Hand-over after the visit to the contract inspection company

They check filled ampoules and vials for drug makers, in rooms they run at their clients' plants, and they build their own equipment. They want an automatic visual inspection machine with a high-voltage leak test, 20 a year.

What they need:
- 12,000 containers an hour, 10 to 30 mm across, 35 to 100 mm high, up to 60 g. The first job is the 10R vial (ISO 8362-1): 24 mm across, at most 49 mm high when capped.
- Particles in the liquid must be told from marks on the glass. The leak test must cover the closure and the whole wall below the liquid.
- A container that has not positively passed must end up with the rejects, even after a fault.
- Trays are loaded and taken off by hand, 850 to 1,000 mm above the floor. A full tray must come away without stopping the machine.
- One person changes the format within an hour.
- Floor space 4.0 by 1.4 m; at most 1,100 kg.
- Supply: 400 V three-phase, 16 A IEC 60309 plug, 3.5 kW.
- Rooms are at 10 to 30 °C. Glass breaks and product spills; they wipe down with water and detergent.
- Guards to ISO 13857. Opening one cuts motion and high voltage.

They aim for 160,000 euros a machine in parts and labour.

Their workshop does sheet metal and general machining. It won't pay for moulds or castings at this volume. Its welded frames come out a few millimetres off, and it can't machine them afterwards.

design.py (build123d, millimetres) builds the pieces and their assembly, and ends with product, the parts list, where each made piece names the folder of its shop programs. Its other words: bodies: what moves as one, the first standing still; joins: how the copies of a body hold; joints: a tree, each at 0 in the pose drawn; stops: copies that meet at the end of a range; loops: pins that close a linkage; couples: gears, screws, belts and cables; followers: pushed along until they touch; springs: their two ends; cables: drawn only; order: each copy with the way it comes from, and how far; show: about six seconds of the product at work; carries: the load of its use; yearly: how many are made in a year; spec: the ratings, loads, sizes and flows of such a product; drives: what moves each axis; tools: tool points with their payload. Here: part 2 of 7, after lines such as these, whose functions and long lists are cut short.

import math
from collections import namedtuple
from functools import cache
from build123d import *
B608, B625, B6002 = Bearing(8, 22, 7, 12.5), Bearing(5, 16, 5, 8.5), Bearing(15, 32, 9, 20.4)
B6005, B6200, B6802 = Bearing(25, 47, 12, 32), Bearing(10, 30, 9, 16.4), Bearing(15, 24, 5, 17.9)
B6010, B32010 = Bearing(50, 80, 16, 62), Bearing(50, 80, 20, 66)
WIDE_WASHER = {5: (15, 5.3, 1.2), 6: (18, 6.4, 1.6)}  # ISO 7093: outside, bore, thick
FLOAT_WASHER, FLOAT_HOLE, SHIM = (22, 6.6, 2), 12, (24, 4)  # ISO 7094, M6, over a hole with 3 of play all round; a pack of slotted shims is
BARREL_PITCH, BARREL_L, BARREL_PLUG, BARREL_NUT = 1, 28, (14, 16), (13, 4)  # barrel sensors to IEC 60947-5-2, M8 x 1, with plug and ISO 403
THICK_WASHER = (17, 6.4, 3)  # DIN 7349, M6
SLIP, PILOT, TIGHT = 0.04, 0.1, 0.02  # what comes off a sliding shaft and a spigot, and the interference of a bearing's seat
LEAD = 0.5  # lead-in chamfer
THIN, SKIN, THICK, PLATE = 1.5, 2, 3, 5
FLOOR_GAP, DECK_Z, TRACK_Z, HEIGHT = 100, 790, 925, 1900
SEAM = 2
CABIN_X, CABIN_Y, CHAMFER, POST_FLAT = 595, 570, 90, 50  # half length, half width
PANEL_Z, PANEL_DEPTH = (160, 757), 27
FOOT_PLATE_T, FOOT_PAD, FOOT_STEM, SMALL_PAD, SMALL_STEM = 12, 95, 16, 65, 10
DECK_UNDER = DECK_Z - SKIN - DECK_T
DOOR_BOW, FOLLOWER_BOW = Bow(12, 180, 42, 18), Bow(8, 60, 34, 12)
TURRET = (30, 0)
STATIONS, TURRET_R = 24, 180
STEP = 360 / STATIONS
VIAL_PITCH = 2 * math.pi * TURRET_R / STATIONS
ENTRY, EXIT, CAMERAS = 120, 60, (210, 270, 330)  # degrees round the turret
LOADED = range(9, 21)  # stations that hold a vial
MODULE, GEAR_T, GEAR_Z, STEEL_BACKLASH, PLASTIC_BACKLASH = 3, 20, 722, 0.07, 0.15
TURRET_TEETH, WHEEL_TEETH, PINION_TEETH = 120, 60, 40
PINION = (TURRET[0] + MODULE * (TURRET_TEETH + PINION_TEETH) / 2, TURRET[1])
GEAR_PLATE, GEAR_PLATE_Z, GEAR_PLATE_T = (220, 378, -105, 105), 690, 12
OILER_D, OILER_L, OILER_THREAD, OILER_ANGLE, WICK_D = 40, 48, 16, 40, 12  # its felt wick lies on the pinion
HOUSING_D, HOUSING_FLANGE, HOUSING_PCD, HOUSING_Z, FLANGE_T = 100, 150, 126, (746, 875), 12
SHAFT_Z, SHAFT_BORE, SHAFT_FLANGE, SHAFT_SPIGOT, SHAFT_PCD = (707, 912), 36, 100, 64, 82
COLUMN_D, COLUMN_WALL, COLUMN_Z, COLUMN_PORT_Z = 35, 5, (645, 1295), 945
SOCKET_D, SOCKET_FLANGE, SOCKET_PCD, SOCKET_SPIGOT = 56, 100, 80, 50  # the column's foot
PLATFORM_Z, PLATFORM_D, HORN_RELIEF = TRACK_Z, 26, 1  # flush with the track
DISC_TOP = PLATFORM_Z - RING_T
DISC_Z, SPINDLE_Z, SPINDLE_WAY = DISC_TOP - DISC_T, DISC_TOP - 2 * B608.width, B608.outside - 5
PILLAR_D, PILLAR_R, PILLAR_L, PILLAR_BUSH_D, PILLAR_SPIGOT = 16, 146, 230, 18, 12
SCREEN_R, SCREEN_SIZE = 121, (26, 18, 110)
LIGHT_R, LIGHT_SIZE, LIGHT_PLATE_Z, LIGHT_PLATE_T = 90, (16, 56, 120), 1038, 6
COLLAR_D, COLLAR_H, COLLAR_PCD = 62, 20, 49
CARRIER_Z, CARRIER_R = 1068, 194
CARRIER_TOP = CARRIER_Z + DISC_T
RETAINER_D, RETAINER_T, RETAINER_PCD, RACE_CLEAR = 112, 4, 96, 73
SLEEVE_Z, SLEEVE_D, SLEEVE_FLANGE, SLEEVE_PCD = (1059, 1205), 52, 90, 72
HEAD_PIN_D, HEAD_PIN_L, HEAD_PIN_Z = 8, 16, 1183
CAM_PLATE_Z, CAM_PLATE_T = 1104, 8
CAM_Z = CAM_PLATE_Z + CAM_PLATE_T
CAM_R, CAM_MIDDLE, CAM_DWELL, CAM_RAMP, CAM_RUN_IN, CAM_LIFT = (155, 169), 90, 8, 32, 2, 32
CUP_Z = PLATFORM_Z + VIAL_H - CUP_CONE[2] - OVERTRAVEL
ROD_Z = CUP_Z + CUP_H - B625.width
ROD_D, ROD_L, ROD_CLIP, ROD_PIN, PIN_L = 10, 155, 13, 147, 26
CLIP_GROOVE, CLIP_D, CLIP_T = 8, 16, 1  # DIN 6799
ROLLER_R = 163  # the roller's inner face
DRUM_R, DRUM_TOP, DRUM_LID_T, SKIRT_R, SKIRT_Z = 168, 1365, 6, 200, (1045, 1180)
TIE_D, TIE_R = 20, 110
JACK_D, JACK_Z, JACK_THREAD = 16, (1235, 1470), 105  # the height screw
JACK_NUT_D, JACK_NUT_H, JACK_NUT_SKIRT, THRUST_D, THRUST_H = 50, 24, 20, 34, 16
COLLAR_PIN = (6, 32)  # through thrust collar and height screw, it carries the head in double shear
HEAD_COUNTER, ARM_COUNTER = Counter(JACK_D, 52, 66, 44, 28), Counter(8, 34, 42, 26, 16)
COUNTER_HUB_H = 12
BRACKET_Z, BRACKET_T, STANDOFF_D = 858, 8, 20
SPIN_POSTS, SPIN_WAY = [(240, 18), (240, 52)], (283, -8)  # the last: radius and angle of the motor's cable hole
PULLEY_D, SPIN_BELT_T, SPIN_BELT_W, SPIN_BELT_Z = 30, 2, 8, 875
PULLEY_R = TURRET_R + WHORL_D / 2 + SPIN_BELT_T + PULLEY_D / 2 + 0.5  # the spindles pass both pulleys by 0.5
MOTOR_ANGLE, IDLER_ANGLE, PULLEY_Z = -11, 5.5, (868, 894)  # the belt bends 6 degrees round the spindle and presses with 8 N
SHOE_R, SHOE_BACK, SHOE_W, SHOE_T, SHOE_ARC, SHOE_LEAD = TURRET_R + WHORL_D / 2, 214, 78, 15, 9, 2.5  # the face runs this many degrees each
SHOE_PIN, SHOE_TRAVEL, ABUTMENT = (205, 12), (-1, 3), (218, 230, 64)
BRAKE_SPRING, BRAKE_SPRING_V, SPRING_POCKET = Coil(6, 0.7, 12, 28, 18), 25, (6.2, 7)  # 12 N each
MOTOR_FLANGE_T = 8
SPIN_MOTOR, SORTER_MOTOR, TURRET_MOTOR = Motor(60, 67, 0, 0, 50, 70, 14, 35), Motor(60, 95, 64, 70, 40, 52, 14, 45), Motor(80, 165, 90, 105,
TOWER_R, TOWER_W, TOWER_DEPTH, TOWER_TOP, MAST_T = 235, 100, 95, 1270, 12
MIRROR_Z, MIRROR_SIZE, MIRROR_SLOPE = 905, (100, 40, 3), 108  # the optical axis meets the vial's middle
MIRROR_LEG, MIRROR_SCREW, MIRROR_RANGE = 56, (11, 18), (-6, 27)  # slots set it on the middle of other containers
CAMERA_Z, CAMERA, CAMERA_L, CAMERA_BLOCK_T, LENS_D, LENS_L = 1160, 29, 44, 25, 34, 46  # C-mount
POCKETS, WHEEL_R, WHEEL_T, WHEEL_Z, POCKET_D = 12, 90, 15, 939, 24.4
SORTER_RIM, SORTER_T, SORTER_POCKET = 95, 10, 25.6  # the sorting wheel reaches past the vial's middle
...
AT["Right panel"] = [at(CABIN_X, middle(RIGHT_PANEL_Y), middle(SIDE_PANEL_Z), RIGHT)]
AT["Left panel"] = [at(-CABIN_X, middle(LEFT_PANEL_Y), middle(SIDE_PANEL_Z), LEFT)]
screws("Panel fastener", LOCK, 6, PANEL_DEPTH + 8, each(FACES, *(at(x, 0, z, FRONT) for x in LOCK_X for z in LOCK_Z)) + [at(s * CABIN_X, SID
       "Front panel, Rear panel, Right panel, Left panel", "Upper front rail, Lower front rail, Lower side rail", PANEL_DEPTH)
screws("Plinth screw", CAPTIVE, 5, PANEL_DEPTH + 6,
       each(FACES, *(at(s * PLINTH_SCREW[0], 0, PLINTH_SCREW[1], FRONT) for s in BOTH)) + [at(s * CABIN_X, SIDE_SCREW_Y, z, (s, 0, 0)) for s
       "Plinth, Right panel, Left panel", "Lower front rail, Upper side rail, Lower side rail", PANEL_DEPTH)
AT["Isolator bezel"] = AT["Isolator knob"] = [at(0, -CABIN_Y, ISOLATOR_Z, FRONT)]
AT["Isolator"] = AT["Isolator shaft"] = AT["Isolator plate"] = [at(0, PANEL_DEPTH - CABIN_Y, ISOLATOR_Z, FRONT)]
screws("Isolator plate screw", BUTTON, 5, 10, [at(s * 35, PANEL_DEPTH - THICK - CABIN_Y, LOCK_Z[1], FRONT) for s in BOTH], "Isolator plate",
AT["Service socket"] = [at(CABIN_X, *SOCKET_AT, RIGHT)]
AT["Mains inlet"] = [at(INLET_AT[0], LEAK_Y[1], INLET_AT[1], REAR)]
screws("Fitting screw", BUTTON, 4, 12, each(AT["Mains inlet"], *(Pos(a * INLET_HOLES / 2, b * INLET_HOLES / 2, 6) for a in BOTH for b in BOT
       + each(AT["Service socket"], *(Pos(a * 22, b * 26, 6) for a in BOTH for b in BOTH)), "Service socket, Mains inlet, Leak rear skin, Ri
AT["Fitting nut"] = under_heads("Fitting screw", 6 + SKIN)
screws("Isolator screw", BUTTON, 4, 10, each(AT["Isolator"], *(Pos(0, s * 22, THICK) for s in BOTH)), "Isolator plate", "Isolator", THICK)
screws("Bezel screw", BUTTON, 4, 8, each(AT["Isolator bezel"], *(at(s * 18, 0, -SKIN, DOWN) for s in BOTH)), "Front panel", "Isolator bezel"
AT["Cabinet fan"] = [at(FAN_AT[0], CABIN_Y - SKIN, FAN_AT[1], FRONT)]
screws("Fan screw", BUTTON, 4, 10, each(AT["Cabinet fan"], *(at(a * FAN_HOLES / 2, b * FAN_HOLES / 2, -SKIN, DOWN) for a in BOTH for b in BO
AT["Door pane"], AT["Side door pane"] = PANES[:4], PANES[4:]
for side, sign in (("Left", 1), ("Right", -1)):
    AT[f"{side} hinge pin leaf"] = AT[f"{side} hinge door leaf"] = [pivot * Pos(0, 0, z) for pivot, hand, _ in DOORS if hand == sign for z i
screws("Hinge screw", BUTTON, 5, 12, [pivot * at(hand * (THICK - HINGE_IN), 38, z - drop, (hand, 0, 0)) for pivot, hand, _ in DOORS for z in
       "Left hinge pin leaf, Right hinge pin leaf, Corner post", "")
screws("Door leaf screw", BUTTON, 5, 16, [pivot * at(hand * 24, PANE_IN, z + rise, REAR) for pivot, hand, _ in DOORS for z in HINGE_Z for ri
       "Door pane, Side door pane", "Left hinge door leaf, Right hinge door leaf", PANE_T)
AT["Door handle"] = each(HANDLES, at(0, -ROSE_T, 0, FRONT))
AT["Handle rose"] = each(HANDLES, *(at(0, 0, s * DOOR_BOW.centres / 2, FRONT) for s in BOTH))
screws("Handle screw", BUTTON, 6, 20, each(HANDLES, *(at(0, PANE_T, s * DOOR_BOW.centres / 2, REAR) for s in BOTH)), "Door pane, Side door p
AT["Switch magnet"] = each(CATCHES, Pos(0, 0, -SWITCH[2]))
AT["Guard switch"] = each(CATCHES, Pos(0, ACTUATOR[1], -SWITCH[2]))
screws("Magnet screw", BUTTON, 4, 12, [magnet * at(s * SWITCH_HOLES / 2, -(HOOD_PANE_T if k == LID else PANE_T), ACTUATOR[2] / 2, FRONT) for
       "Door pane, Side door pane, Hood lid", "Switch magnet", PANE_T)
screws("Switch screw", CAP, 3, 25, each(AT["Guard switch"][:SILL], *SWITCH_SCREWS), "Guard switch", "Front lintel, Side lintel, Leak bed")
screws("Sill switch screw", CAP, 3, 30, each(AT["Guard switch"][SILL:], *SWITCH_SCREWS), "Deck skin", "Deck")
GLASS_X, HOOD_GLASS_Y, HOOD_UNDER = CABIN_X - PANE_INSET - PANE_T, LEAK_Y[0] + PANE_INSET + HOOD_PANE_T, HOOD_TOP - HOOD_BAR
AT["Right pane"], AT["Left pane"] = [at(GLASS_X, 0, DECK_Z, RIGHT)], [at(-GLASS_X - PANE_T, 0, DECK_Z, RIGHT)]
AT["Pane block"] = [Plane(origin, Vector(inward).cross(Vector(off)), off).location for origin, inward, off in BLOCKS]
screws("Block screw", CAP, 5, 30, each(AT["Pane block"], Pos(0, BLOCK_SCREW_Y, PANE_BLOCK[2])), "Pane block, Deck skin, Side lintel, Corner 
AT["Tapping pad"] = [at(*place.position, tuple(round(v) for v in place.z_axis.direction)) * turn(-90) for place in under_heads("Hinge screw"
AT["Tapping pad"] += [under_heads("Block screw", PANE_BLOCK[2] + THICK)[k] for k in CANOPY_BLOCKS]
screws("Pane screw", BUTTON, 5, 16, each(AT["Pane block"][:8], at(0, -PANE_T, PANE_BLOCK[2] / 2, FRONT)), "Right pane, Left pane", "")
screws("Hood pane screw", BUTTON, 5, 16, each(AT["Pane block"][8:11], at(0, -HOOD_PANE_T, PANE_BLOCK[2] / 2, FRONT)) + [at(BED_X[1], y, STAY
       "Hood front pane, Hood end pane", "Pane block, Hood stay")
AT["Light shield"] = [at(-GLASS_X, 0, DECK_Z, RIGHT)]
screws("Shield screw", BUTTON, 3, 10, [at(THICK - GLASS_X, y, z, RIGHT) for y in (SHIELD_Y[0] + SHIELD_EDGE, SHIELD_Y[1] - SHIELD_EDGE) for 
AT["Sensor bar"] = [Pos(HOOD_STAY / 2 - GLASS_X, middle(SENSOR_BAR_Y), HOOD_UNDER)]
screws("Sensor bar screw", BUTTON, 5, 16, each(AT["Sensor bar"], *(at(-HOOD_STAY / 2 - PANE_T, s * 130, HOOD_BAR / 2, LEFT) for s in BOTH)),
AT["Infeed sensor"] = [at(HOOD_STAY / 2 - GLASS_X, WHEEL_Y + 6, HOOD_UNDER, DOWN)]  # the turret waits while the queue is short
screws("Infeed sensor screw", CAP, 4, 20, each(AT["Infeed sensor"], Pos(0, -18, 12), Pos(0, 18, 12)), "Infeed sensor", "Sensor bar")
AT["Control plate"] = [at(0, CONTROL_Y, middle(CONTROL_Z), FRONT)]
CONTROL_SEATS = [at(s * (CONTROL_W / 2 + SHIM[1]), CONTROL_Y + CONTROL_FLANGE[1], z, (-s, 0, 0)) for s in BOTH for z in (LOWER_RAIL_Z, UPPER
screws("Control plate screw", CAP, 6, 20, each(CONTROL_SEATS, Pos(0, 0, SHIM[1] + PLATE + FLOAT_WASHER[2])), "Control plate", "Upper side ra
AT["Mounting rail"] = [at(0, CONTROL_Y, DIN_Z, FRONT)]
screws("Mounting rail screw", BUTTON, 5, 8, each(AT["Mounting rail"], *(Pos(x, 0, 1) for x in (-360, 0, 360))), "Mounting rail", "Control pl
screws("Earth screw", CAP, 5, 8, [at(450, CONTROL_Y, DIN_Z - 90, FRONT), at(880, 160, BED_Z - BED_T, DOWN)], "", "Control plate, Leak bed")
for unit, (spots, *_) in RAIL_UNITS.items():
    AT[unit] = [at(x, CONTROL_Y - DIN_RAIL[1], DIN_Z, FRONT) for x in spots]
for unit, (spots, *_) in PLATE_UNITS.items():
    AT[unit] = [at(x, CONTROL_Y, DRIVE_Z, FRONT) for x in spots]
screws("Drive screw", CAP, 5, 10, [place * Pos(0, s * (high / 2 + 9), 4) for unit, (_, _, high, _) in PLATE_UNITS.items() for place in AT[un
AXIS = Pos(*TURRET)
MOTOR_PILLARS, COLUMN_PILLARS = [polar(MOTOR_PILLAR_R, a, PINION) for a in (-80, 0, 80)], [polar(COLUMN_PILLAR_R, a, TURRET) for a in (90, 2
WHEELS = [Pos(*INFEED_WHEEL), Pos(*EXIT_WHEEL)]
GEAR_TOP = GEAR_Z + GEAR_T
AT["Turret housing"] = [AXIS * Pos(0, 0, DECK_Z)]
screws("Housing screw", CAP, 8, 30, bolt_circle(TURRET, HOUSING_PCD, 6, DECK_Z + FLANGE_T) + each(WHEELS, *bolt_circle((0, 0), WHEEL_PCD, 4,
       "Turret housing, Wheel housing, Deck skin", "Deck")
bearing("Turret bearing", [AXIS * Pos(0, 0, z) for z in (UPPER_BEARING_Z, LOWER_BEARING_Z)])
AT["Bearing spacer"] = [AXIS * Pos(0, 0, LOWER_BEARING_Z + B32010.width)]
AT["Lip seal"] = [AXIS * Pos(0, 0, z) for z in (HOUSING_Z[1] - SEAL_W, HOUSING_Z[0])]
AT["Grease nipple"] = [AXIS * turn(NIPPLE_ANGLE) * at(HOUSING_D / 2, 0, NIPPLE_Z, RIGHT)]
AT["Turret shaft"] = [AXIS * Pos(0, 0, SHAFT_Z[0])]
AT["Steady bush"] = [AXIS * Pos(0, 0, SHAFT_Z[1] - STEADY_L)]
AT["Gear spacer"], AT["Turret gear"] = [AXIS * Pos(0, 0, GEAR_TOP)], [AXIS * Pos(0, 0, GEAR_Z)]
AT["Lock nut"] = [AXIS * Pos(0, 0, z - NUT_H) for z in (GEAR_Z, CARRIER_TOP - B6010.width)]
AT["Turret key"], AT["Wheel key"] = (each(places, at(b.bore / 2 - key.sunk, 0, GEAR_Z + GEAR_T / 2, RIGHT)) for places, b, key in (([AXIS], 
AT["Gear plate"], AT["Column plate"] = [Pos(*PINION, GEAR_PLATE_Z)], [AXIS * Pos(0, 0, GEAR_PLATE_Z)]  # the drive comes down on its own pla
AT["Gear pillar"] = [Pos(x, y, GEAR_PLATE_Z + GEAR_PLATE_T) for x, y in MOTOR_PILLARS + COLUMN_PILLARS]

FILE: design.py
screws("Gear plate screw", CAP, 10, 90, [at(x, y, GEAR_PLATE_Z, DOWN) for x, y in MOTOR_PILLARS + COLUMN_PILLARS], "Gear plate, Column plate, Gear pillar", "Deck")
AT["Turret gearmotor"] = AT["Turret gearmotor shaft"] = [Pos(*PINION, GEAR_PLATE_Z)]
screws("Turret motor screw", CAP, 6, 25, bolt_circle(PINION, TURRET_MOTOR.pcd, 4, GEAR_PLATE_Z + GEAR_PLATE_T, start=45), "Gear plate", "Turret gearmotor", GEAR_PLATE_T)
AT["Pinion"] = [Pos(*PINION, GEAR_Z)]
OILER_AT = polar((MODULE * (PINION_TEETH + 2) + WICK_D) / 2, OILER_ANGLE, PINION)
AT["Gear oiler"] = [Pos(*OILER_AT, GEAR_PLATE_Z)]
AT["End washer"] = [Pos(*PINION, GEAR_TOP)] + each(WHEELS, at(0, 0, CLUTCH_Z, DOWN))
screws("End screw with thread lock", CAP, 8, 20, each(AT["End washer"], Pos(0, 0, END_WASHER[1])), "End washer", "Turret gearmotor shaft, Wheel shaft", END_WASHER[1] + 1)
AT["Column foot"] = [AXIS * Pos(0, 0, GEAR_PLATE_Z)]
screws("Column foot screw", CAP, 8, 25, bolt_circle(TURRET, SOCKET_PCD, 4, GEAR_PLATE_Z - FLANGE_T, DOWN, 45), "Column foot", "Column plate")
AT["Column"] = [AXIS * Pos(0, 0, COLUMN_Z[0])]
AT["Column grommet"] = [AXIS * at(0, -COLUMN_D / 2, COLUMN_PORT_Z, FRONT)]
screws("Column set screw", GRUB, 6, 8, [AXIS * at(COLUMN_D / 2 + 8, 0, z, RIGHT) for z in (COLUMN_Z[0] + 8, COLUMN_Z[0] + 21, LIGHT_PLATE_Z - COLLAR_H / 2, COLUMN_Z[1] - JACK_NUT_SKIRT / 2)],
       "", "Column foot, Light collar, Height nut")

# Star wheel units
HUBS = WHEELS + [Pos(*SORTER)]
AT["Wheel housing"] = each(WHEELS, Pos(0, 0, DECK_Z))
bearing("Wheel bearing", each(WHEELS, Pos(0, 0, WHEEL_HOUSING_TOP - B6005.width), Pos(0, 0, DECK_UNDER)))
AT["Wheel spacer"] = each(WHEELS, Pos(0, 0, DECK_UNDER + B6005.width))
AT["Wheel shaft"] = AT["Star wheel"] = each(WHEELS, Pos(0, 0, WHEEL_Z))
AT["Sorter hub"] = AT["Sorting wheel"] = [Pos(*SORTER, SORTER_Z)]
AT["Overload clutch"], AT["Wheel gear"] = each(WHEELS, Pos(0, 0, CLUTCH_Z)), each(WHEELS, Pos(0, 0, GEAR_Z))
screws("Wheel gear screw", CAP, 5, 30, each(WHEELS, *bolt_circle((0, 0), CLUTCH_PCD, 4, GEAR_Z, DOWN, 45)), "Wheel gear", "Overload clutch", GEAR_T)
AT["Clutch sensor"] = each(WHEELS, at(0, (CLUTCH_D + FLAT_SENSOR[0]) / 2 + 2, DECK_UNDER, DOWN))  # stops the turret when a clutch trips
screws("Clutch sensor screw", CAP, 4, 20, each(AT["Clutch sensor"], Pos(-18, 0, FLAT_SENSOR[2]), Pos(18, 0, FLAT_SENSOR[2])), "Clutch sensor", "Deck")
AT["Drive pin"] = each(WHEELS, at(DRIVE_PIN_R, 0, WHEEL_Z + HUB_T, DOWN)) + each(AT["Sorter hub"], at(DRIVE_PIN_R, 0, SORTER_T - 1, DOWN))
AT["Wheel cone"] = each(HUBS, Pos(0, 0, WHEEL_Z + WHEEL_T))
AT["Wheel knob"], AT["Sorter knob"] = (each(cones, Pos(0, 0, CONE_H)) for cones in (AT["Wheel cone"][:2], AT["Wheel cone"][2:]))

# Lower disc with its spindles
SPINDLES = [AXIS * turn(k * STEP) * Pos(TURRET_R, 0) for k in range(STATIONS)]
BETWEEN = [AXIS * turn((k + 0.5) * STEP) for k in range(STATIONS)]
AT["Lower disc"], AT["Bearing cover ring"] = [AXIS * Pos(0, 0, DISC_Z)], [AXIS * Pos(0, 0, DISC_TOP)]
screws("Disc screw", CAP, 8, 30, bolt_circle(TURRET, SHAFT_PCD, 6, DISC_TOP), "Lower disc", "Turret shaft")
screws("Cover ring screw", SUNK, 4, 16, each(BETWEEN[1::3], Pos(TURRET_R, 0, PLATFORM_Z)), "Bearing cover ring", "Lower disc")
bearing("Spindle bearing", each(SPINDLES, Pos(0, 0, SPINDLE_Z), Pos(0, 0, SPINDLE_Z + B608.width)))
AT["Spindle"], AT["Platform"] = each(SPINDLES, Pos(0, 0, SPINDLE_Z)), each(SPINDLES, Pos(0, 0, DISC_TOP))
AT["Pillar bush"] = each(BETWEEN[::8], Pos(PILLAR_R, 0, DISC_Z))
AT["Light screen"] = each(BETWEEN, Pos(SCREEN_R, -THIN / 2, DISC_TOP))
screws("Light screen screw", BUTTON, 4, 10, each(AT["Light screen"], Pos(0, 11, THIN)), "Light screen", "Lower disc")
AT["Vial"] = [SPINDLES[k] * Pos(0, 0, PLATFORM_Z) for k in LOADED]

# Back lights on the column
VIEWS = [AXIS * turn(angle) for angle in CAMERAS]
AT["Light collar"], AT["Light plate"] = [AXIS * Pos(0, 0, LIGHT_PLATE_Z - COLLAR_H)], [AXIS * Pos(0, 0, LIGHT_PLATE_Z)]
AT["Back light"] = each(VIEWS, at(LIGHT_R, 0, LIGHT_PLATE_Z, DOWN))
screws("Light screw", SUNK, 4, 16, bolt_circle(TURRET, COLLAR_PCD, 3, LIGHT_PLATE_Z + LIGHT_PLATE_T, start=60) + each(VIEWS, *(Pos(LIGHT_R, s * 18, LIGHT_PLATE_Z + LIGHT_PLATE_T) for s in BOTH)),
       "Light plate", "Light collar, Back light", LIGHT_PLATE_T)

# Head: upper disc, rods, cam, drum and height screw
RODS = [place * Pos(0, 0, ROD_Z + rod_lift(k)) for k, place in enumerate(SPINDLES)]
DRUM_LID_Z = DRUM_TOP - DRUM_LID_T
AT["Upper disc"] = [AXIS * Pos(0, 0, CARRIER_Z)]
AT["Drive pillar"] = each(BETWEEN[::8], Pos(PILLAR_R, 0, CARRIER_Z - PILLAR_L))
AT["Pillar washer"] = each(BETWEEN[::8], Pos(PILLAR_R, 0, CARRIER_TOP))
screws("Drive pillar screw", CAP, 6, 16, each(AT["Pillar washer"], Pos(0, 0, THICK_WASHER[2])), "Pillar washer", "Drive pillar")
AT["Rod bush"] = each(SPINDLES, Pos(0, 0, CARRIER_Z))
AT["Rod"], AT["Rod clip"], AT["Cup"] = RODS, each(RODS, Pos(0, 0, ROD_CLIP)), each(RODS, Pos(0, 0, CUP_Z - ROD_Z))
AT["Cup bearing"] = RODS
screws("Cup screw", CAP, 5, 12, each(RODS, at(0, 0, 0, DOWN)), "Cup bearing", "Rod")
AT["Roller pin"] = each(RODS, at(ROLLER_R - TURRET_R, 0, ROD_PIN, RIGHT))
AT["Cam roller"] = AT["Roller pin"]
LIFTS = sorted({round(rod_lift(k), 2) for k in range(STATIONS)})
SPRINGS = dict(zip(("Rod spring", "Rod spring on vial", "Rod spring at cam foot", "Rod spring on ramp", "Rod spring on dwell"), LIFTS))
SPRING_STATIONS = {name: [k for k in range(STATIONS) if round(rod_lift(k), 2) == lift] for name, lift in SPRINGS.items()}
for spring, stations in SPRING_STATIONS.items():
    AT[spring] = [RODS[k] * Pos(0, 0, ROD_CLIP + CLIP_T) for k in stations]
bearing("Head bearing", [AXIS * Pos(0, 0, CARRIER_TOP - B6010.width)])
AT["Bearing retainer"] = [AXIS * Pos(0, 0, CARRIER_TOP)]
screws("Retainer screw", SUNK, 4, 12, bolt_circle(TURRET, RETAINER_PCD, 4, CARRIER_TOP + RETAINER_T), "Bearing retainer", "Upper disc")
AT["Head sleeve"], AT["Cam plate"], AT["Lift cam"] = ([AXIS * Pos(0, 0, z)] for z in (SLEEVE_Z[0], CAM_PLATE_Z, CAM_Z))
screws("Cam plate screw", CAP, 6, 16, bolt_circle(TURRET, SLEEVE_PCD, 4, CAM_Z, start=45), "Cam plate", "Head sleeve")
screws("Cam screw", SUNK, 5, 16, [at(*polar(middle(CAM_R), CAM_MIDDLE + k * 18, TURRET), CAM_PLATE_Z, DOWN) for k in (-1, 0, 1)], "Cam plate", "Lift cam")
AT["Head pin"] = [AXIS * at(COLUMN_D / 2 + HEAD_PIN_L / 2, 0, HEAD_PIN_Z, LEFT)]
AT["Drum pillar"] = bolt_circle(TURRET, 2 * TIE_R, 3, CAM_Z, start=60)
screws("Drum pillar screw", SUNK, 6, 20, bolt_circle(TURRET, 2 * TIE_R, 3, CAM_PLATE_Z, DOWN, 60) + bolt_circle(TURRET, 2 * TIE_R, 3, DRUM_TOP, UP, 60), "Cam plate, Drum lid", "Drum pillar")
AT["Drum skirt"], AT["Drum shoulder"], AT["Drum shell"], AT["Drum lid"] = ([AXIS * Pos(0, 0, z)] for z in (SKIRT_Z[0], SKIRT_Z[1] - SKIN, SKIRT_Z[1], DRUM_LID_Z))
AT["Height nut"], AT["Height screw"], AT["Thrust collar"] = ([AXIS * Pos(0, 0, z)] for z in (COLUMN_Z[1], JACK_Z[0], DRUM_LID_Z - THRUST_H))
AT["Head counter"] = AT["Head counter hub"] = [AXIS * Pos(0, 0, DRUM_TOP)]
HANDWHEEL_Z = DRUM_TOP + HEAD_COUNTER.high + COUNTER_HUB_H
AT["Handwheel"] = [AXIS * Pos(0, 0, HANDWHEEL_Z)]
screws("Head counter screw", CAP, 4, 12, [AXIS * at(0, s * 25, DRUM_LID_Z, DOWN) for s in BOTH], "Drum lid", "Head counter", DRUM_LID_T)
screws("Height set screw", GRUB, 5, 6, [AXIS * at(JACK_D / 2 + 6, 0, z, RIGHT) for z in (HANDWHEEL_Z - COUNTER_HUB_H / 2, HANDWHEEL_Z + 10)], "", "Head counter hub, Handwheel")
AT["Collar pin"] = [AXIS * at(-COLLAR_PIN[1] / 2, 0, DRUM_LID_Z - THRUST_H / 2, RIGHT)]

# Spin units: two steps before each camera a belt spins the vial; a sprung shoe stops it one step before the camera, and still holds it there
SPINS = each(VIEWS, turn(-2 * STEP))
BRACKET_TOP, MOTOR_AT, IDLER_AT = BRACKET_Z + BRACKET_T, polar(PULLEY_R, MOTOR_ANGLE), polar(PULLEY_R, IDLER_ANGLE)
MOTOR_HOLES = bolt_circle((0, 0), SPIN_MOTOR.pcd, 4, -MOTOR_FLANGE_T, DOWN, 45)
AT["Spin plate"] = each(SPINS, Pos(PULLEY_R, 0, BRACKET_Z))
AT["Standoff"] = each(SPINS, *(Pos(u, v, DECK_Z) for u, v in SPIN_POSTS)) + [Pos(BEVEL_X + s * BEVEL_FEET[0] / 2, SCREW_Y + BEVEL_FEET[1], DECK_Z) for s in BOTH]
screws("Standoff screw", CAP, 8, 90, each(AT["Standoff"], Pos(0, 0, BRACKET_TOP - DECK_Z)), "Spin plate, Screw gearmotor, Standoff, Deck skin", "Deck")
AT["Spin motor"] = AT["Spin motor shaft"] = each(SPINS, Pos(*MOTOR_AT, BRACKET_Z))
screws("Spin motor screw", CAP, 5, 16, each(AT["Spin motor"], *MOTOR_HOLES), "Spin motor", "Spin plate")
AT["Spin pulley"] = each(SPINS, Pos(*MOTOR_AT, PULLEY_Z[0]))
screws("Pulley set screw", GRUB, 4, 8, each(AT["Spin pulley"], at(SPIN_MOTOR.shaft / 2 + 8, 0, size(PULLEY_Z) - 5, RIGHT)), "", "Spin pulley")
IDLER_Z = SPIN_BELT_Z + (SPIN_BELT_W - B6200.width) / 2
AT["Idler post"] = each(SPINS, Pos(*IDLER_AT, BRACKET_TOP))
bearing("Idler", each(SPINS, Pos(*IDLER_AT, IDLER_Z)))
AT["Idler washer"] = each(SPINS, Pos(*IDLER_AT, IDLER_Z + B6200.width))
screws("Idler screw", CAP, 5, 30, each(AT["Idler washer"], Pos(0, 0, WIDE_WASHER[5][2])), "Idler washer, Idler post", "Spin plate")
AT["Spin belt"] = each(SPINS, Pos(PULLEY_R, 0, SPIN_BELT_Z))
BRAKES = each(SPINS, turn(1.5 * STEP) * Pos(0, 0, BRACKET_TOP))
AT["Brake shoe"], AT["Brake abutment"] = each(BRAKES, Pos(SHOE_BACK, 0)), each(BRAKES, Pos(middle(ABUTMENT), 0))
AT["Shoe screw"] = each(BRAKES, *(Pos(SHOE_PIN[0], s * SHOE_PIN[1]) for s in BOTH))
AT["Brake spring"] = each(BRAKES, *(at(SHOE_BACK - SPRING_POCKET[1], s * BRAKE_SPRING_V, SHOE_T / 2, RIGHT) for s in BOTH))

screws("Brake screw", CAP, 5, 25, each(AT["Brake abutment"], *(Pos(0, s * SHOE_PIN[1], SHOE_T) for s in BOTH)), "Brake abutment", "Spin plate")

# Camera towers: the camera looks down on a mirror, which looks at the vial
TOWERS = each(VIEWS, Pos(TOWER_R, 0))
CAMERA_U = MAST_T + CAMERA_BLOCK_T + CAMERA / 2
AT["Camera mast"] = AT["Tower cover"] = each(TOWERS, Pos(0, 0, DECK_Z))
AT["Tower cap"] = each(TOWERS, Pos(0, 0, TOWER_TOP - SKIN))
screws("Mast screw", CAP, 6, 40, each(TOWERS, *(at(MAST_T / 2, s * 30, DECK_UNDER, DOWN) for s in BOTH)), "Deck, Deck skin", "Camera mast")
screws("Tower screw", BUTTON, 4, 10, each(TOWERS, *(at(MAST_T / 2, s * 30, TOWER_TOP) for s in BOTH)), "Tower cap", "Camera mast")
AT["Camera block"], AT["Camera"] = each(TOWERS, at(MAST_T, 0, CAMERA_Z + CAMERA_L / 2, RIGHT)), each(TOWERS, Pos(CAMERA_U, 0, CAMERA_Z))
screws("Camera screw", CAP, 4, 45, each(TOWERS, *(at(0, 0, CAMERA_Z + CAMERA_L / 2 + s * 11, LEFT) for s in BOTH)), "Camera mast, Camera block", "Camera", MAST_T + CAMERA_BLOCK_T)
AT["Mirror bracket"] = each(TOWERS, Pos(MAST_T, 0, MIRROR_Z))
AT["Mirror"] = each(AT["Mirror bracket"], Rot(0, -45, 0) * Pos((CAMERA_U - MAST_T) * math.sqrt(2) + MIRROR_SIZE[2], 0))
screws("Mirror screw", BUTTON, 4, 10, each(AT["Mirror bracket"], *(at(SKIN, s * MIRROR_SCREW[0], -MIRROR_SCREW[1], RIGHT) for s in BOTH)), "Mirror bracket", "Camera mast")

# Track, guides and screw
TRACK_UNDER, GUIDE_TOP, BED_UNDER = TRACK_Z - TRACK_T, TRACK_Z + GUIDE_T, BED_Z - BED_T
GUIDE_RAIL_Y = TRACK_Y - LANE_W / 2 - GUIDE_RAIL_W / 2
AT["Cabin track"], AT["Leak track"] = [Pos(TURRET[0], WHEEL_Y, TRACK_UNDER)], [Pos(*SORTER, TRACK_UNDER)]
AT["Transfer lip"] = [Pos(TRACK_START - TRANSFER_LIP[0] / 2, WHEEL_Y + TRANSFER_LIP[1] / 2, TRACK_Z - THIN)]
AT["Tall track post"], AT["Short track post"] = [Pos(x, y, DECK_Z) for x, y in CABIN_TRACK_POSTS], [Pos(x, y, BED_Z) for x, y in LEAK_TRACK_POSTS]
screws("Tall post screw", CAP, 6, 40, [at(x, y, DECK_UNDER, DOWN) for x, y in CABIN_TRACK_POSTS], "Deck, Deck skin", "Tall track post")
screws("Track screw", SUNK, 4, 12, [at(x, y, TRACK_Z) for x, y in CABIN_TRACK_POSTS + LEAK_TRACK_POSTS], "Cabin track, Leak track", "Tall track post, Short track post")
AT["Entry guide"], AT["Centre guide"] = [Pos(*INFEED_WHEEL, SIDE_TOP)], [Pos(*INFEED_WHEEL, TRACK_Z)]
NOSE_R, NOSE_EAR = CHANNEL_R + B625.outside / 2, NOSE_Z - NOSE_SPACER[2]
NOSE_AT = polar(NOSE_R, 180 - math.degrees(math.asin((LANE_W + B625.outside) / 2 / NOSE_R)), INFEED_WHEEL)
AT["Nose spacer"] = [Pos(*NOSE_AT, NOSE_EAR)]
bearing("Nose roller", [Pos(*NOSE_AT, NOSE_Z)])
screws("Nose screw", CAP, 5, 16, [Pos(*NOSE_AT, NOSE_Z + B625.width)], "Nose spacer", "Entry guide")
AT["Guide rail"] = [Pos(middle((EXIT_WHEEL[0], SORTER[0])), GUIDE_RAIL_Y, TRACK_Z)]
LANE_GUIDES = {"Rear lane guide": (1065, 365), "Rear lane island": (1125, 285), "Front lane island": (1095, 180), "Stripper guide": (1025, 125)}  # with a point on each
for guide in LANE_GUIDES:
    AT[guide] = [Pos(*SORTER, TRACK_Z)]
RAIL_KNOBS = [*((x, GUIDE_RAIL_Y - 5) for x in (255, 450)), *LANE_GUIDES.values(), (1235, 300), (1235, 200)]
INSULATING_KNOBS = [(x, GUIDE_RAIL_Y - 5) for x in (585, 865)]
screws("Guide knob", THUMB, 4, 35, [at(x, y, GUIDE_TOP) for x, y in ((-125, 348), (-30, 340), (30, 300))], "Centre guide", "Cabin track")
AT["Cap rail"], AT["Sorter cover"] = ([Pos(x, TRACK_Y, CAP_RAIL_Z)] for x in CAP_RAIL_X[:2])
AT["Cap rail spacer"] = [Pos(x, y, GUIDE_TOP) for x, y in RAIL_KNOBS + INSULATING_KNOBS]
screws("Rail knob", THUMB, 4, 60, [at(x, y, CAP_RAIL_Z + CAP_RAIL_T) for x, y in RAIL_KNOBS], ", ".join(["Cap rail", "Sorter cover", "Guide rail", *LANE_GUIDES]), "Cabin track, Leak track")
screws("Insulating knob", THUMB, 4, 65, [at(x, y, CAP_RAIL_Z + CAP_RAIL_T) for x, y in INSULATING_KNOBS], "Cap rail, Guide rail", "Electrode bed")
AT["Lane wall"] = [Pos(BED_X[1] + SEAM + SPOUT_L / 2, LEAK_MID, GUIDE_TOP) * turn(a) * Pos(0, size(SPOUT_Y) / 2 - 6) for a in (0, 180)]
screws("Lane wall screw", CAP, 4, 40, each(AT["Lane wall"], Pos(-24, 17, SKIN), Pos(24, 17, SKIN)), "Lane wall, Rear lane guide, Stripper guide", "Leak track")
SCREW_AXIS = at(0, SCREW_Y, SCREW_Z, RIGHT)
AT["Screw gearmotor"] = AT["Screw gearmotor hub"] = [Pos(BEVEL_X, SCREW_Y, SCREW_Z)]
AT["Screw core"] = [SCREW_AXIS * Pos(0, 0, CORE_X[0])]
AT["Motor collar"] = [Pos(BEVEL_X, SCREW_Y, DECK_Z)]
# Each length of flight is a whole number of leads, and a plastic pin into the glass-epoxy core times it: no metal comes near the high voltage
FLIGHTS = [SCREW_AXIS * Pos(0, 0, SCREW_X + k * SEGMENT_L) * turn(180) for k in range(SEGMENTS + 1)]
CLOCK_HOLE, COUPLING_X = at(0, 0, VIAL_PITCH / 4, REAR), BEVEL_X + BEVEL_BOX / 2 + 6
AT["Screw segment"], AT["Screw end"] = FLIGHTS[:-1], FLIGHTS[-1:]
AT["Segment pin"] = each(FLIGHTS, CLOCK_HOLE * Pos(0, 0, LEAD - CORE_D / 2))
AT["Core pin"] = [at(COUPLING_X, SCREW_Y, SCREW_Z + CORE_JOURNAL / 2 - LEAD - CORE_PIN[1])]
screws("Core set screw", GRUB, 5, 6, [at(COUPLING_X, SCREW_Y + (CORE_JOURNAL - SLIP) / 2 + 6, SCREW_Z, REAR)], "", "Screw gearmotor hub")
AT["Tailstock"] = [SCREW_AXIS * Pos(0, 0, TAILSTOCK_X)]
screws("Tailstock screw", CAP, 6, 25, [at(TAILSTOCK_X + TAILSTOCK_T / 2, SCREW_Y + y, BED_Z + TAILSTOCK_FOOT[1]) for y in TAILSTOCK_HOLES], "Tailstock", "Leak bed")
bearing("Tail bearing", [SCREW_AXIS * Pos(0, 0, TAILSTOCK_X + 2)])
AT["Sorter gearmotor"] = AT["Sorter gearmotor shaft"] = [Pos(*SORTER, BED_UNDER)]
screws("Sorter motor screw", CAP, 5, 25, bolt_circle(SORTER, SORTER_MOTOR.pcd, 4, BED_Z, start=45), "Leak bed", "Sorter gearmotor", BED_T)
screws("Hub set screw", GRUB, 5, 8, [at(SORTER[0], SORTER[1] - SORTER_MOTOR.shaft / 2 - 8, BED_Z + 18, FRONT)], "", "Sorter hub")

# Ejectors: in the dwell a pin under the wheel pushes a good vial out into a lane, just under its centre of mass, in 0.14 s; it is back in 0.07 s, before the next vial arrives.
# The two fill their trays in turn, so that one is changed while the other fills. Whatever isn't ejected reaches the stripper and the reject tray
EJECTORS = [Pos(*polar(hand * EJECT_PIVOT[1], angle + 90, polar(EJECT_PIVOT[0], angle, SORTER))) for angle, hand in zip(EJECT_ANGLES, (1, -1))]
AT["Ejector motor"] = AT["Ejector motor shaft"] = each(EJECTORS, Pos(0, 0, BED_UNDER))
screws("Ejector motor screw", CAP, 5, 16, each(AT["Ejector motor"], *MOTOR_HOLES), "Ejector motor", "Leak bed")
AT["Ejector lever"] = [place * Pos(0, 0, LEVER_Z) * turn(angle - hand * (90 + EJECT_SWING / 2)) for place, angle, hand in zip(EJECTORS, EJECT_ANGLES, (1, -1))]
screws("Lever set screw", GRUB, 6, 6, each(AT["Ejector lever"], at(-SPIN_MOTOR.shaft / 2 - 6, 0, LEVER[2] / 2, LEFT)), "", "Ejector lever")
AT["Ejector pin"] = each(AT["Ejector lever"], at(LEVER_R, 0, SORTER_Z - WHEEL_GAP - LEVER_Z, DOWN))
# A gate stands in each of the two lanes' mouths and keeps the vials in the wheel. Its solenoid draws it down only for a vial that is to be ejected there; a spring shuts it
MOUTHS = [Pos(*SORTER) * turn(angle) for angle in EJECT_ANGLES]
AT["Lane gate"] = each(MOUTHS, Pos(CHANNEL_R, 0, GATE_Z[0]) * turn(-90))
AT["Gate solenoid"] = AT["Gate solenoid plunger"] = each(MOUTHS, Pos(SOLENOID_R, 0, BED_UNDER))
screws("Solenoid screw", CAP, 4, 12, each(AT["Gate solenoid"], *(at(0, s * SOLENOID_HOLES / 2, -4, DOWN) for s in BOTH)), "Gate solenoid", "Leak bed")
screws("Gate screw", BUTTON, 4, 10, each(MOUTHS, Pos(SOLENOID_R, 0, GATE_Z[0] + SKIN)), "Lane gate", "Gate solenoid plunger", SKIN)

# Leak cabinet: the rear long rails are the front ones turned about the frame's middle
LEAK_CENTRE = (middle(LEAK_LEG_X), LEAK_MID)
LEAK_LEG_Y = [LEAK_MID + s * (size(LEAK_Y) / 2 - SKIN - LEAK_LEG.h / 2) for s in BOTH]
LEAK_RAIL_Z = (LEAK_Z[0] + LEAK_RAIL.h / 2, LEAK_Z[1] - LEAK_RAIL.h / 2)
LEAK_WALLS = ((LEAK_Y[0], FRONT), (LEAK_Y[1], REAR))
SHELF_Z = LEAK_Z[0] + LEAK_RAIL.h + PLATE
AT["Inner leak leg"], AT["Outer leak leg"] = ([Pos(x, y, LEAK_Z[0] + FOOT_PLATE_T) * turn(a * k) for y, a in zip(LEAK_LEG_Y, (0, 180))] for k, x in enumerate(LEAK_LEG_X))
AT["Leak foot plate"] = [Pos(x, y, LEAK_Z[0]) for x in LEAK_LEG_X for y in LEAK_LEG_Y]
AT["Long leak rail"] = [Pos(*LEAK_CENTRE, z) * turn(a) * Pos(0, SKIN + LEAK_RAIL.w / 2 - size(LEAK_Y) / 2) for a in (0, 180) for z in LEAK_RAIL_Z]
AT["Cross leak rail"] = [Pos(x, LEAK_MID, z) * turn(90) for x in LEAK_LEG_X for z in LEAK_RAIL_Z]
COVER_LOCK_Z = (COVER_Z[0] + COVER_LOCK, COVER_Z[1] - COVER_LOCK)
AT["Cover lug"] = [at(x + s * LEAK_LEG.w / 2, LEAK_Y[0] + COVER_DEPTH + LUG_T, z, FRONT) * turn(90 - 90 * s) for x, s in zip(LEAK_LEG_X, (1, -1)) for z in COVER_LOCK_Z]
AT["Leak shelf"] = [Pos(*LEAK_CENTRE, SHELF_Z - PLATE)]
AT["Levelling foot"] = LEGS + [Pos(x, y) for x in LEAK_LEG_X for y in LEAK_LEG_Y]
AT["Foot lock nut"] = each(AT["Cabin foot plate"] + AT["Leak foot plate"], at(0, 0, 0, DOWN))
AT["Leak front skin"], AT["Leak rear skin"] = [Pos(LEAK_X[0], LEAK_Y[0], LEAK_Z[0])], [at(LEAK_X[0], LEAK_Y[1], LEAK_Z[0], FRONT)]
AT["Leak leg skin"], AT["Leak plinth"] = ([at(x, LEAK_Y[0] + SKIN, LEAK_Z[0], FRONT)] for x in (LEAK_X[0], COVER_X[0]))

SKIN_SPOTS = [*((LEAK_LEG_X[0], z) for z in (135, 636, 691, 771)), *((LEAK_LEG_X[1], z) for z in (135, 771)), *((LEAK_CENTRE[0] + s * 200, 135) for s in BOTH)]
screws("Leak skin screw", BUTTON, 5, 8, [at(x, y, z, way) for y, way in LEAK_WALLS for x, z in SKIN_SPOTS] + [at(LEAK_CENTRE[0] + s * 200, LEAK_Y[1], LEAK_RAIL_Z[1], REAR) for s in BOTH],
       "Leak front skin, Leak leg skin, Leak plinth, Leak rear skin", "Inner leak leg, Outer leak leg, Long leak rail")
AT["Weld bush"] = [at(LEAK_X[1] - SKIN - WELD_BUSH[2], *END_WALL_SCREW, RIGHT)]
screws("End wall screw", BUTTON, 5, 10, [at(LEAK_X[1], *END_WALL_SCREW, RIGHT)], "Leak front skin", "Weld bush", SKIN)
AT["Leak cover"] = [at(middle(COVER_X), LEAK_Y[0], middle(COVER_Z), FRONT)]
screws("Cover fastener", LOCK, 6, COVER_DEPTH + 8, [at(x, LEAK_Y[0], z, FRONT) for x in (COVER_X[0] + COVER_LOCK, COVER_X[1] - COVER_LOCK) for z in COVER_LOCK_Z], "Leak cover", "Cover lug", COVER_DEPTH)
AT["High voltage generator"] = [Pos(x, GENERATOR_Y, SHELF_Z) for x in GENERATOR_X]
screws("Generator screw", CAP, 5, 10, each(AT["High voltage generator"], *(Pos(0, s * (GENERATOR[1] / 2 + 9), 4) for s in BOTH)), "High voltage generator", "Leak shelf")
AT["Detection board"] = [Pos(x, y, SHELF_Z + BOARD_LIFT) for x, y in BOARD_AT]
AT["Board spacer"] = each(AT["Detection board"], *(Pos(a * BOARD_HOLES[0] / 2, b * BOARD_HOLES[1] / 2, -BOARD_LIFT) for a in BOTH for b in BOTH))
screws("Board screw", CAP, 3, 16, each(AT["Board spacer"], Pos(0, 0, BOARD_LIFT + BOARD[2])), "Board spacer", "Leak shelf")

# Beams, bed and table
AT["Leak cross bar"] = [Pos(x, LEAK_MID, LEAK_Z[1]) for x in LEAK_LEG_X]
screws("Cross bar screw", CAP, 5, 25, each(AT["Leak cross bar"], Pos(0, -90, CROSS_BAR[1]), Pos(0, 90, CROSS_BAR[1])), "Leak cross bar", "Cross leak rail")
BEAM_Y = [LEAK_MID + s * (size(LEAK_Y) - BEAM_T) / 2 for s in BOTH]
END_PLATE_X = LEAK_LEG_X[1] + CROSS_BAR[0] / 2
AT["Beam"], AT["Table bracket"] = ([at(x, y + BEAM_T / 2, LEAK_Z[1], FRONT) for y in BEAM_Y] for x in (LEAK_X[0], BEAM_END))
AT["Beam end plate"] = [at(END_PLATE_X, LEAK_MID, LEAK_Z[1], RIGHT)]
screws("End plate screw", CAP, 6, 35, each(AT["Beam end plate"], *(Pos(y, CROSS_BAR[1] / 2, CROSS_BAR[1]) for y in (-160, 0, 160))), "Beam end plate", "Leak cross bar")
screws("Beam screw", CAP, 6, 25, [at(x + s * BEAM_SCREWS / 2, y, LEAK_Z[1] + CROSS_BAR[1] / 2, way) for y, way in LEAK_WALLS for x in LEAK_LEG_X for s in BOTH], "Beam", "Leak cross bar")
AT["Beam pin"] = [at(x + s * BEAM_PINS / 2, y, LEAK_Z[1] + CROSS_BAR[1] / 2, way) * Pos(0, 0, -BEAM_PIN[1]) for y, way in LEAK_WALLS for x in LEAK_LEG_X for s in BOTH]
screws("Bracket screw", CAP, 6, 25, [at(BEAM_END + 9, y, z, way) for y, way in LEAK_WALLS for z in (808, 846, 884)], "Table bracket", "Beam end plate")
# A bracket's heel butts on its beam and a strap ties their top edges: 800 N on the table's edge pull each strap with 1.9 kN
AT["Table strap"] = [Pos(BEAM_END, y, TRACK_UNDER - PLATE) for y in BEAM_Y]
screws("Strap screw", SUNK, 5, 16, each(AT["Table strap"], *(Pos(s * x, 0, PLATE) for s in BOTH for x in STRAP_SCREWS)), "Table strap", "Beam, Table bracket")
AT["Leak bed"] = [Pos(middle(BED_X), LEAK_MID, BED_UNDER)]
screws("Bed screw", SUNK, 4, 25, [at(x, y, BED_Z) for x in (640, 880, 1120) for y in BEAM_Y], "Leak bed", "Beam")
AT["Table"] = [Pos(middle(TABLE_X), LEAK_MID, TABLE_TOP)]
screws("Table screw", BUTTON, 5, 12, [at(x, y, TABLE_TOP) for x in (1750, 1810) for y in BEAM_Y], "Table", "Table bracket")
AT["Tray"] = [Pos(TRAY_X[0], y, TABLE_TOP) for y in TRAY_Y]
# A sensor sees the follower 38 before the tray's lip, and the sorter changes to the other tray.
# The operator draws the slide from the follower, drops it into the slots at the inlet, and lifts the shut tray off two screw heads
AT["Tray bar"] = [Pos(middle((TRAY_SENSOR_X, TRAY_PEG[0])), LEAK_MID, TRACK_UNDER - CROSS_BAR[1])]
screws("Tray peg", CAP, 6, 16, [at(TRAY_PEG[0], y + s * TRAY_PEG[1], TABLE_TOP) for y in TRAY_Y for s in BOTH], "Table", "Tray bar")
TRAY_WAY_Z = TRACK_UNDER - BARREL_L - BARREL_PLUG[1] / 2
AT["Tray sensor"], AT["End plate grommet"] = [Pos(TRAY_SENSOR_X, y, TRACK_UNDER) for y in TRAY_Y], [at(END_PLATE_X + CROSS_BAR[1], y, TRAY_WAY_Z, RIGHT) for y in TRAY_Y]
AT["Tray divider"] = [at(TRAY_X[0], middle(TRAY_Y[k:]) + DIVIDER_T / 2, TABLE_TOP, FRONT) for k in (0, 1)]
screws("Divider screw", BUTTON, 4, 10, [at(x, middle(TRAY_Y[k:]), TRACK_UNDER, DOWN) for k in (0, 1) for x in (1330, 1590)], "Table", "Tray divider")
AT["Tray follower"] = [Pos(x, y, TRACK_Z) for x, y in zip(FOLLOWER_X, TRAY_Y)]
AT["Follower handle"] = each(AT["Tray follower"], Pos(0, 0, FOLLOWER[2]))
AT["Reject flag"] = each(AT["Follower handle"][:1], Pos(0, FOLLOWER_BOW.centres / 2, FLAG_Z))
AT["Tray slide"] = each(AT["Follower handle"], at(SLIDE_STOWED[0], 0, 0, RIGHT))
screws("Follower screw", BUTTON, 4, 8, each(AT["Follower handle"], *(at(0, s * FOLLOWER_BOW.centres / 2, -SKIN, DOWN) for s in BOTH)), "Tray follower", "Follower handle")

# Leak stations
HOLDERS = [Pos(x, 0) for x in LEAK_STATIONS]
STAR_Z = HOLDER_Z[1] + ARM_COUNTER.high + COUNTER_HUB_H
AT["Holder base"] = [Pos(middle(LEAK_STATIONS), HOLDER_Y, BED_Z)]
AT["Electrode holder"] = each(HOLDERS, Pos(0, HOLDER_Y, HOLDER_Z[0]))
screws("Holder screw", CAP, 6, 80, each(HOLDERS, *(at(s * 20, HOLDER_Y, BED_UNDER, DOWN) for s in BOTH)), "Leak bed, Holder base", "Electrode holder")
ARM_START = HOLDER_Y + HOLDER / 2 - HOLDER_POCKET + 0.2
AT["Electrode arm"] = [at(x, ARM_START, z, REAR) for x, z in zip(LEAK_STATIONS, ARM_LEVELS)]
AT["Arm screw"] = each(HOLDERS, Pos(0, ARM_SCREW_Y, HOLDER_Z[0]))
AT["Arm counter"] = AT["Arm counter hub"] = each(HOLDERS, Pos(0, ARM_SCREW_Y, HOLDER_Z[1]) * turn(90))
screws("Arm counter screw", CAP, 4, 35, each(AT["Arm counter"], Pos(0, -15, ARM_COUNTER.high), Pos(0, 15, ARM_COUNTER.high)), "Arm counter", "Electrode holder")
AT["Star knob"] = each(HOLDERS, Pos(0, ARM_SCREW_Y, STAR_Z))
screws("Knob set screw", GRUB, 4, 4, each(HOLDERS, *(at(0, ARM_SCREW_Y + ARM_SCREW_D / 2 + 4, STAR_Z + s * COUNTER_HUB_H / 2, REAR) for s in BOTH)), "", "Arm counter hub, Star knob")
AT["Inspection electrode"] = [Pos(*spot) for spot in zip(LEAK_STATIONS, ELECTRODE_Y, ELECTRODE_Z)]
AT["Electrode lock nut"] = [Pos(x, y, z + NUT_FLAT_H) for x, y, z in zip(LEAK_STATIONS, ELECTRODE_Y, ARM_LEVELS)]
AT["Electrode lock nut"] += [at(LEAK_STATIONS[1], ELECTRODE_Y[1], ARM_LEVELS[1] - NUT_POCKET_FLOOR, DOWN) * turn(90)]
AT["Electrode sleeve"] = [Pos(LEAK_STATIONS[1], ELECTRODE_Y[1], ROD_SLEEVE_Z[0])]
AT["Earthing spring"] = each(AT["Arm screw"], Pos(0, 0, -EARTHING_SPRING.fitted))
screws("Earthing screw", CAP, 6, 20, each(HOLDERS, at(0, ARM_SCREW_Y, BED_UNDER, DOWN)), "", "Leak bed")
AT["Electrode bed"], AT["Detection electrode"] = [Pos(middle(ELECTRODE_BED_X), TRACK_Y, BED_Z)], each(HOLDERS, Pos(0, TRACK_Y, TRACK_Z - BUTTON_SKIN - BUTTON_H))
screws("Electrode screw", CAP, 5, 12, each(AT["Detection electrode"], at(0, 0, 0, DOWN)), "", "Detection electrode")
AT["Insulating screen"] = [at(SCREEN_X[0], SCREEN_Y + SCREEN_T, BED_Z, FRONT)]
AT["Sensor plate"] = [at(SENSOR_AT[0], SCREEN_Y + SCREEN_T + BRACKET_T, SENSOR_AT[1], FRONT)]
screws("Sensor plate screw", CAP, 4, 16, each(AT["Sensor plate"], *(Pos(a * SENSOR_HOLES[0] / 2, b * SENSOR_HOLES[1] / 2, BRACKET_T + SCREEN_T) for a in BOTH for b in BOTH)),
       "Insulating screen", "Sensor plate")
AT["Pocket sensor"] = [at(POCKET_EYE[0], SCREEN_Y + SCREEN_T + BRACKET_T, POCKET_EYE[1], REAR)]
screws("Pocket sensor screw", SUNK, 4, 16, each(AT["Pocket sensor"], *(at(s * SENSOR_HOLES[0] / 2, 0, -BRACKET_T, DOWN) for s in BOTH)), "Sensor plate", "Pocket sensor", BRACKET_T)
AT["Lane sensor"] = [at(LANE_EYE[0], y + LANE_EYE[1], CAP_RAIL_Z, DOWN) for y in LANE_Y]
AT["Sensor nut"] = each(AT["Tray sensor"], at(0, 0, -CROSS_BAR[1], DOWN)) + each(AT["Lane sensor"], at(0, 0, -CAP_RAIL_T, DOWN))
AT["Ozone sensor"], AT["Flow switch"] = [Pos(*OZONE_SENSOR_AT, BED_Z)], [Pos(*FLOW_SWITCH_AT, BED_Z)]
AT["Cable gland"] = [Pos(*GLAND_AT, BED_Z)]
AT["Ozone blower"] = [Pos(*BLOWER_AT, BED_UNDER)]
screws("Blower screw", CAP, 5, 12, each(AT["Ozone blower"], *(at(s * (BLOWER_D / 2 + 12), 0, -4, DOWN) for s in BOTH)), "Ozone blower", "Leak bed")
AT["Bed grommet"] = [Pos(x, y, BED_Z) for x, y in (*BED_WAYS.values(), *((x, HV_WAY_Y) for x in LEAK_STATIONS))] + each(HOLDERS, at(0, TRACK_Y, BED_UNDER, DOWN))
DUCT_Y = (BLOWER_AT[1] + BLOWER_D / 2 + 6, LEAK_Y[1] + 30)
AT["Ozone duct"] = [at(BLOWER_AT[0], DUCT_Y[0], DUCT_Z, REAR)]

# Hood
HOOD_Y, HOOD_POST_X = LEAK_Y[0] + HOOD_BAR / 2, (BED_X[0] + HOOD_BAR / 2, BED_X[1] - HOOD_BAR / 2)
LID_PIVOT = (LEAK_Y[0] + HOOD_BAR + 1, HOOD_TOP + LID_HINGE[3])
LID_X = (CABIN_X + THICK, BED_X[1] - HOOD_PANE_T - 1)
AT["Hood post"] = [Pos(x, HOOD_Y, BED_Z) for x in HOOD_POST_X]
AT["Hood rail"] = [Pos(middle(BED_X), HOOD_Y, HOOD_UNDER)]
screws("Hood rail screw", BUTTON, 5, 8, [at(LID_X[0] + 4, LEAK_Y[0], STAY_Z, FRONT)], "", "Hood rail")
AT["Hood stay"] = [at(BED_X[1] - HOOD_PANE_T - HOOD_STAY / 2, LEAK_Y[0] + HOOD_BAR, STAY_Z, REAR)]
AT["Hood filler"] = [Pos(*FILLER_AT, BED_Z)]
UNDER_BED = [*LEAK_TRACK_POSTS, *((x + s * 12, HOOD_Y + 4) for x in HOOD_POST_X for s in BOTH), *((FILLER_AT[0], FILLER_AT[1] + s * 7) for s in BOTH)]
screws("Under bed screw", CAP, 6, 25, [at(x, y, BED_UNDER, DOWN) for x, y in UNDER_BED], "Leak bed", "Short track post, Hood post, Hood filler")
screws("Insulator screw", CAP, 4, 25, [at(x, SCREEN_Y + SCREEN_T / 2, BED_UNDER, DOWN) for x in (SCREEN_X[0] + 30, SCREEN_X[1] - 30)]
       + each(AT["Electrode bed"], *(at(x, 0, -BED_T, DOWN) for x in (-130, -25, 170))), "Leak bed", "Insulating screen, Electrode bed")
AT["Hood front pane"], AT["Hood end pane"] = [at(BED_X[0] + HOOD_BAR, HOOD_GLASS_Y, BED_Z, FRONT)], [at(BED_X[1] - HOOD_PANE_T, LEAK_MID, BED_Z, RIGHT)]
AT["Lane cover"], AT["Lane cover end"] = ([at(BED_X[1] + x, LEAK_MID, SPOUT_Z[0], RIGHT)] for x in (0, SPOUT_L))
AT["Outfeed gateway"] = [at(BED_X[1] + SPOUT_L - HOOD_PANE_T, LEAK_MID, GUIDE_TOP + SEAM, RIGHT)]
screws("Outfeed gateway screw", BUTTON, 4, 12, [at(BED_X[1] + SPOUT_L - HOOD_PANE_T, middle(LANE_Y[k:]), GATE_PLATE[2], LEFT) for k in (0, 1)], "Outfeed gateway", "Lane cover end")
AT["Hood lid"] = [at(LID_X[0], LID_PIVOT[0], HOOD_TOP, RIGHT)]
AT["Lid handle"] = [at(LID_HINGE_X[1], HOOD_BACK, LID_HANDLE_Z, REAR) * turn(90)]
screws("Lid handle screw", BUTTON, 4, 12, each(AT["Lid handle"], *(at(0, s * FOLLOWER_BOW.centres / 2, -HOOD_PANE_T, DOWN) for s in BOTH)), "Hood lid", "Lid handle")
AT["Lid hinge fixed leaf"] = AT["Lid hinge moving leaf"] = [Pos(x, *LID_PIVOT) for x in LID_HINGE_X]
screws("Lid hinge screw", BUTTON, 4, 10, each(AT["Lid hinge fixed leaf"], *(Pos(s * 14, -18, LID_HINGE[2] - LID_HINGE[3]) for s in BOTH)), "Lid hinge fixed leaf", "Hood rail")
screws("Lid screw", BUTTON, 4, 10, each(AT["Lid hinge fixed leaf"], *(at(s * 14, 18, -LID_HINGE[3] - HOOD_PANE_T, DOWN) for s in BOTH)), "Hood lid", "Lid hinge moving leaf", HOOD_PANE_T)

# Infeed cabinet
INFEED_LEG_Y = [INFEED_MID + s * (size(INFEED_Y) / 2 - SKIN - INFEED_TUBE.w / 2) for s in BOTH]
INFEED_FRAME_X, INFEED_RAIL_Z = (INFEED_X[0] + 5, INFEED_X[1]), INFEED_TOP - INFEED_TUBE.h / 2
INFEED_WALLS = ((INFEED_Y[0], FRONT), (INFEED_Y[1], REAR))
AT["Infeed base"] = [Pos(middle(INFEED_FRAME_X), INFEED_MID, FLOOR_GAP)]
AT["Infeed leg"] = [Pos(x, y, FLOOR_GAP + INFEED_BASE_T) for x in INFEED_LEG_X for y in INFEED_LEG_Y]
AT["Long infeed rail"] = [Pos(middle(INFEED_FRAME_X), y, INFEED_RAIL_Z) for y in INFEED_LEG_Y]
AT["Cross infeed rail"] = [Pos(x, INFEED_MID, INFEED_RAIL_Z) * turn(90) for x in (INFEED_X[0] + SKIN + INFEED_TUBE.w / 2, INFEED_LEG_X[2])]
AT["Small levelling foot"] = [Pos(x, INFEED_MID + s * (size(INFEED_Y) / 2 - INFEED_FOOT_IN)) for x in INFEED_FOOT_X for s in BOTH]
AT["Small foot lock nut"] = each(AT["Small levelling foot"], at(0, 0, FLOOR_GAP, DOWN))
AT["Infeed front skin"], AT["Infeed rear skin"] = [Pos(INFEED_X[0], INFEED_Y[0], FLOOR_GAP)], [at(INFEED_X[0], INFEED_Y[1], FLOOR_GAP, FRONT)]
screws("Infeed skin screw", BUTTON, 5, 8, [at(INFEED_LEG_X[k], y, z, way) for y, way in INFEED_WALLS for k, z in ((0, 740), (2, 740), (2, 210))]
       + [at(INFEED_LEG_X[0], INFEED_Y[1], 210, REAR)] + [at(INFEED_X[0], INFEED_MID + s * 100, INFEED_RAIL_Z, LEFT) for s in BOTH], "Infeed front skin, Infeed rear skin", "Infeed leg, Cross infeed rail")
AT["Frame spacer"] = [at(s * (CABIN_X - PANEL_DEPTH), y, z, (s, 0, 0)) for s, ys in ((1, LINK_Y), (-1, INFEED_LEG_Y)) for y in ys for z in LINK_Z]
SPACER_L = LEAK_X[0] - CABIN_X + PANEL_DEPTH - SHIM[1]
IN_TUBES = ("Leak frame bolt", "Infeed frame bolt", "Stand screw", "Touch screen screw")  # their heads pass the near wall and clamp the far one
FLOATING = ("Leak frame bolt", "Infeed frame bolt", "Control plate screw")  # wide holes, washers and shims take up what the welded frames stray
AT["Shim pack"] = each(AT["Frame spacer"], Pos(0, 0, SPACER_L)) + CONTROL_SEATS
screws("Leak frame bolt", CAP, 6, 50, each(AT["Shim pack"][:4], Pos(0, 0, SHIM[1] + LEAK_LEG.wall + FLOAT_WASHER[2])), "Inner leak leg", "Upper side rail, Lower side rail")
screws("Infeed frame bolt", CAP, 6, 50, each(AT["Shim pack"][4:8], Pos(0, 0, SHIM[1] + INFEED_TUBE.wall + FLOAT_WASHER[2])), "Infeed leg", "Upper side rail, Lower side rail")
AT["Wide washer"] = [place * Pos(0, 0, -FLOAT_WASHER[2]) for pattern in FLOATING for place in AT[pattern]]
AT["Screen stand"] = [Pos(INFEED_LEG_X[1], INFEED_Y[1] + INFEED_TUBE.w / 2, STAND_Z[0])]
screws("Stand screw", CAP, 5, 12, [at(INFEED_LEG_X[1], INFEED_Y[1] + INFEED_TUBE.wall, z, REAR) for z in (590, 780)], "Screen stand, Infeed rear skin", "Infeed leg")
AT["Touch screen"] = [at(INFEED_LEG_X[1], INFEED_Y[1] + INFEED_TUBE.w, PANEL_PC_Z, REAR)]
screws("Touch screen screw", CAP, 6, 16, each(AT["Touch screen"], *(at(0, s * 50, -INFEED_TUBE.wall, DOWN) for s in BOTH)), "Screen stand", "Touch screen", INFEED_TUBE.wall)
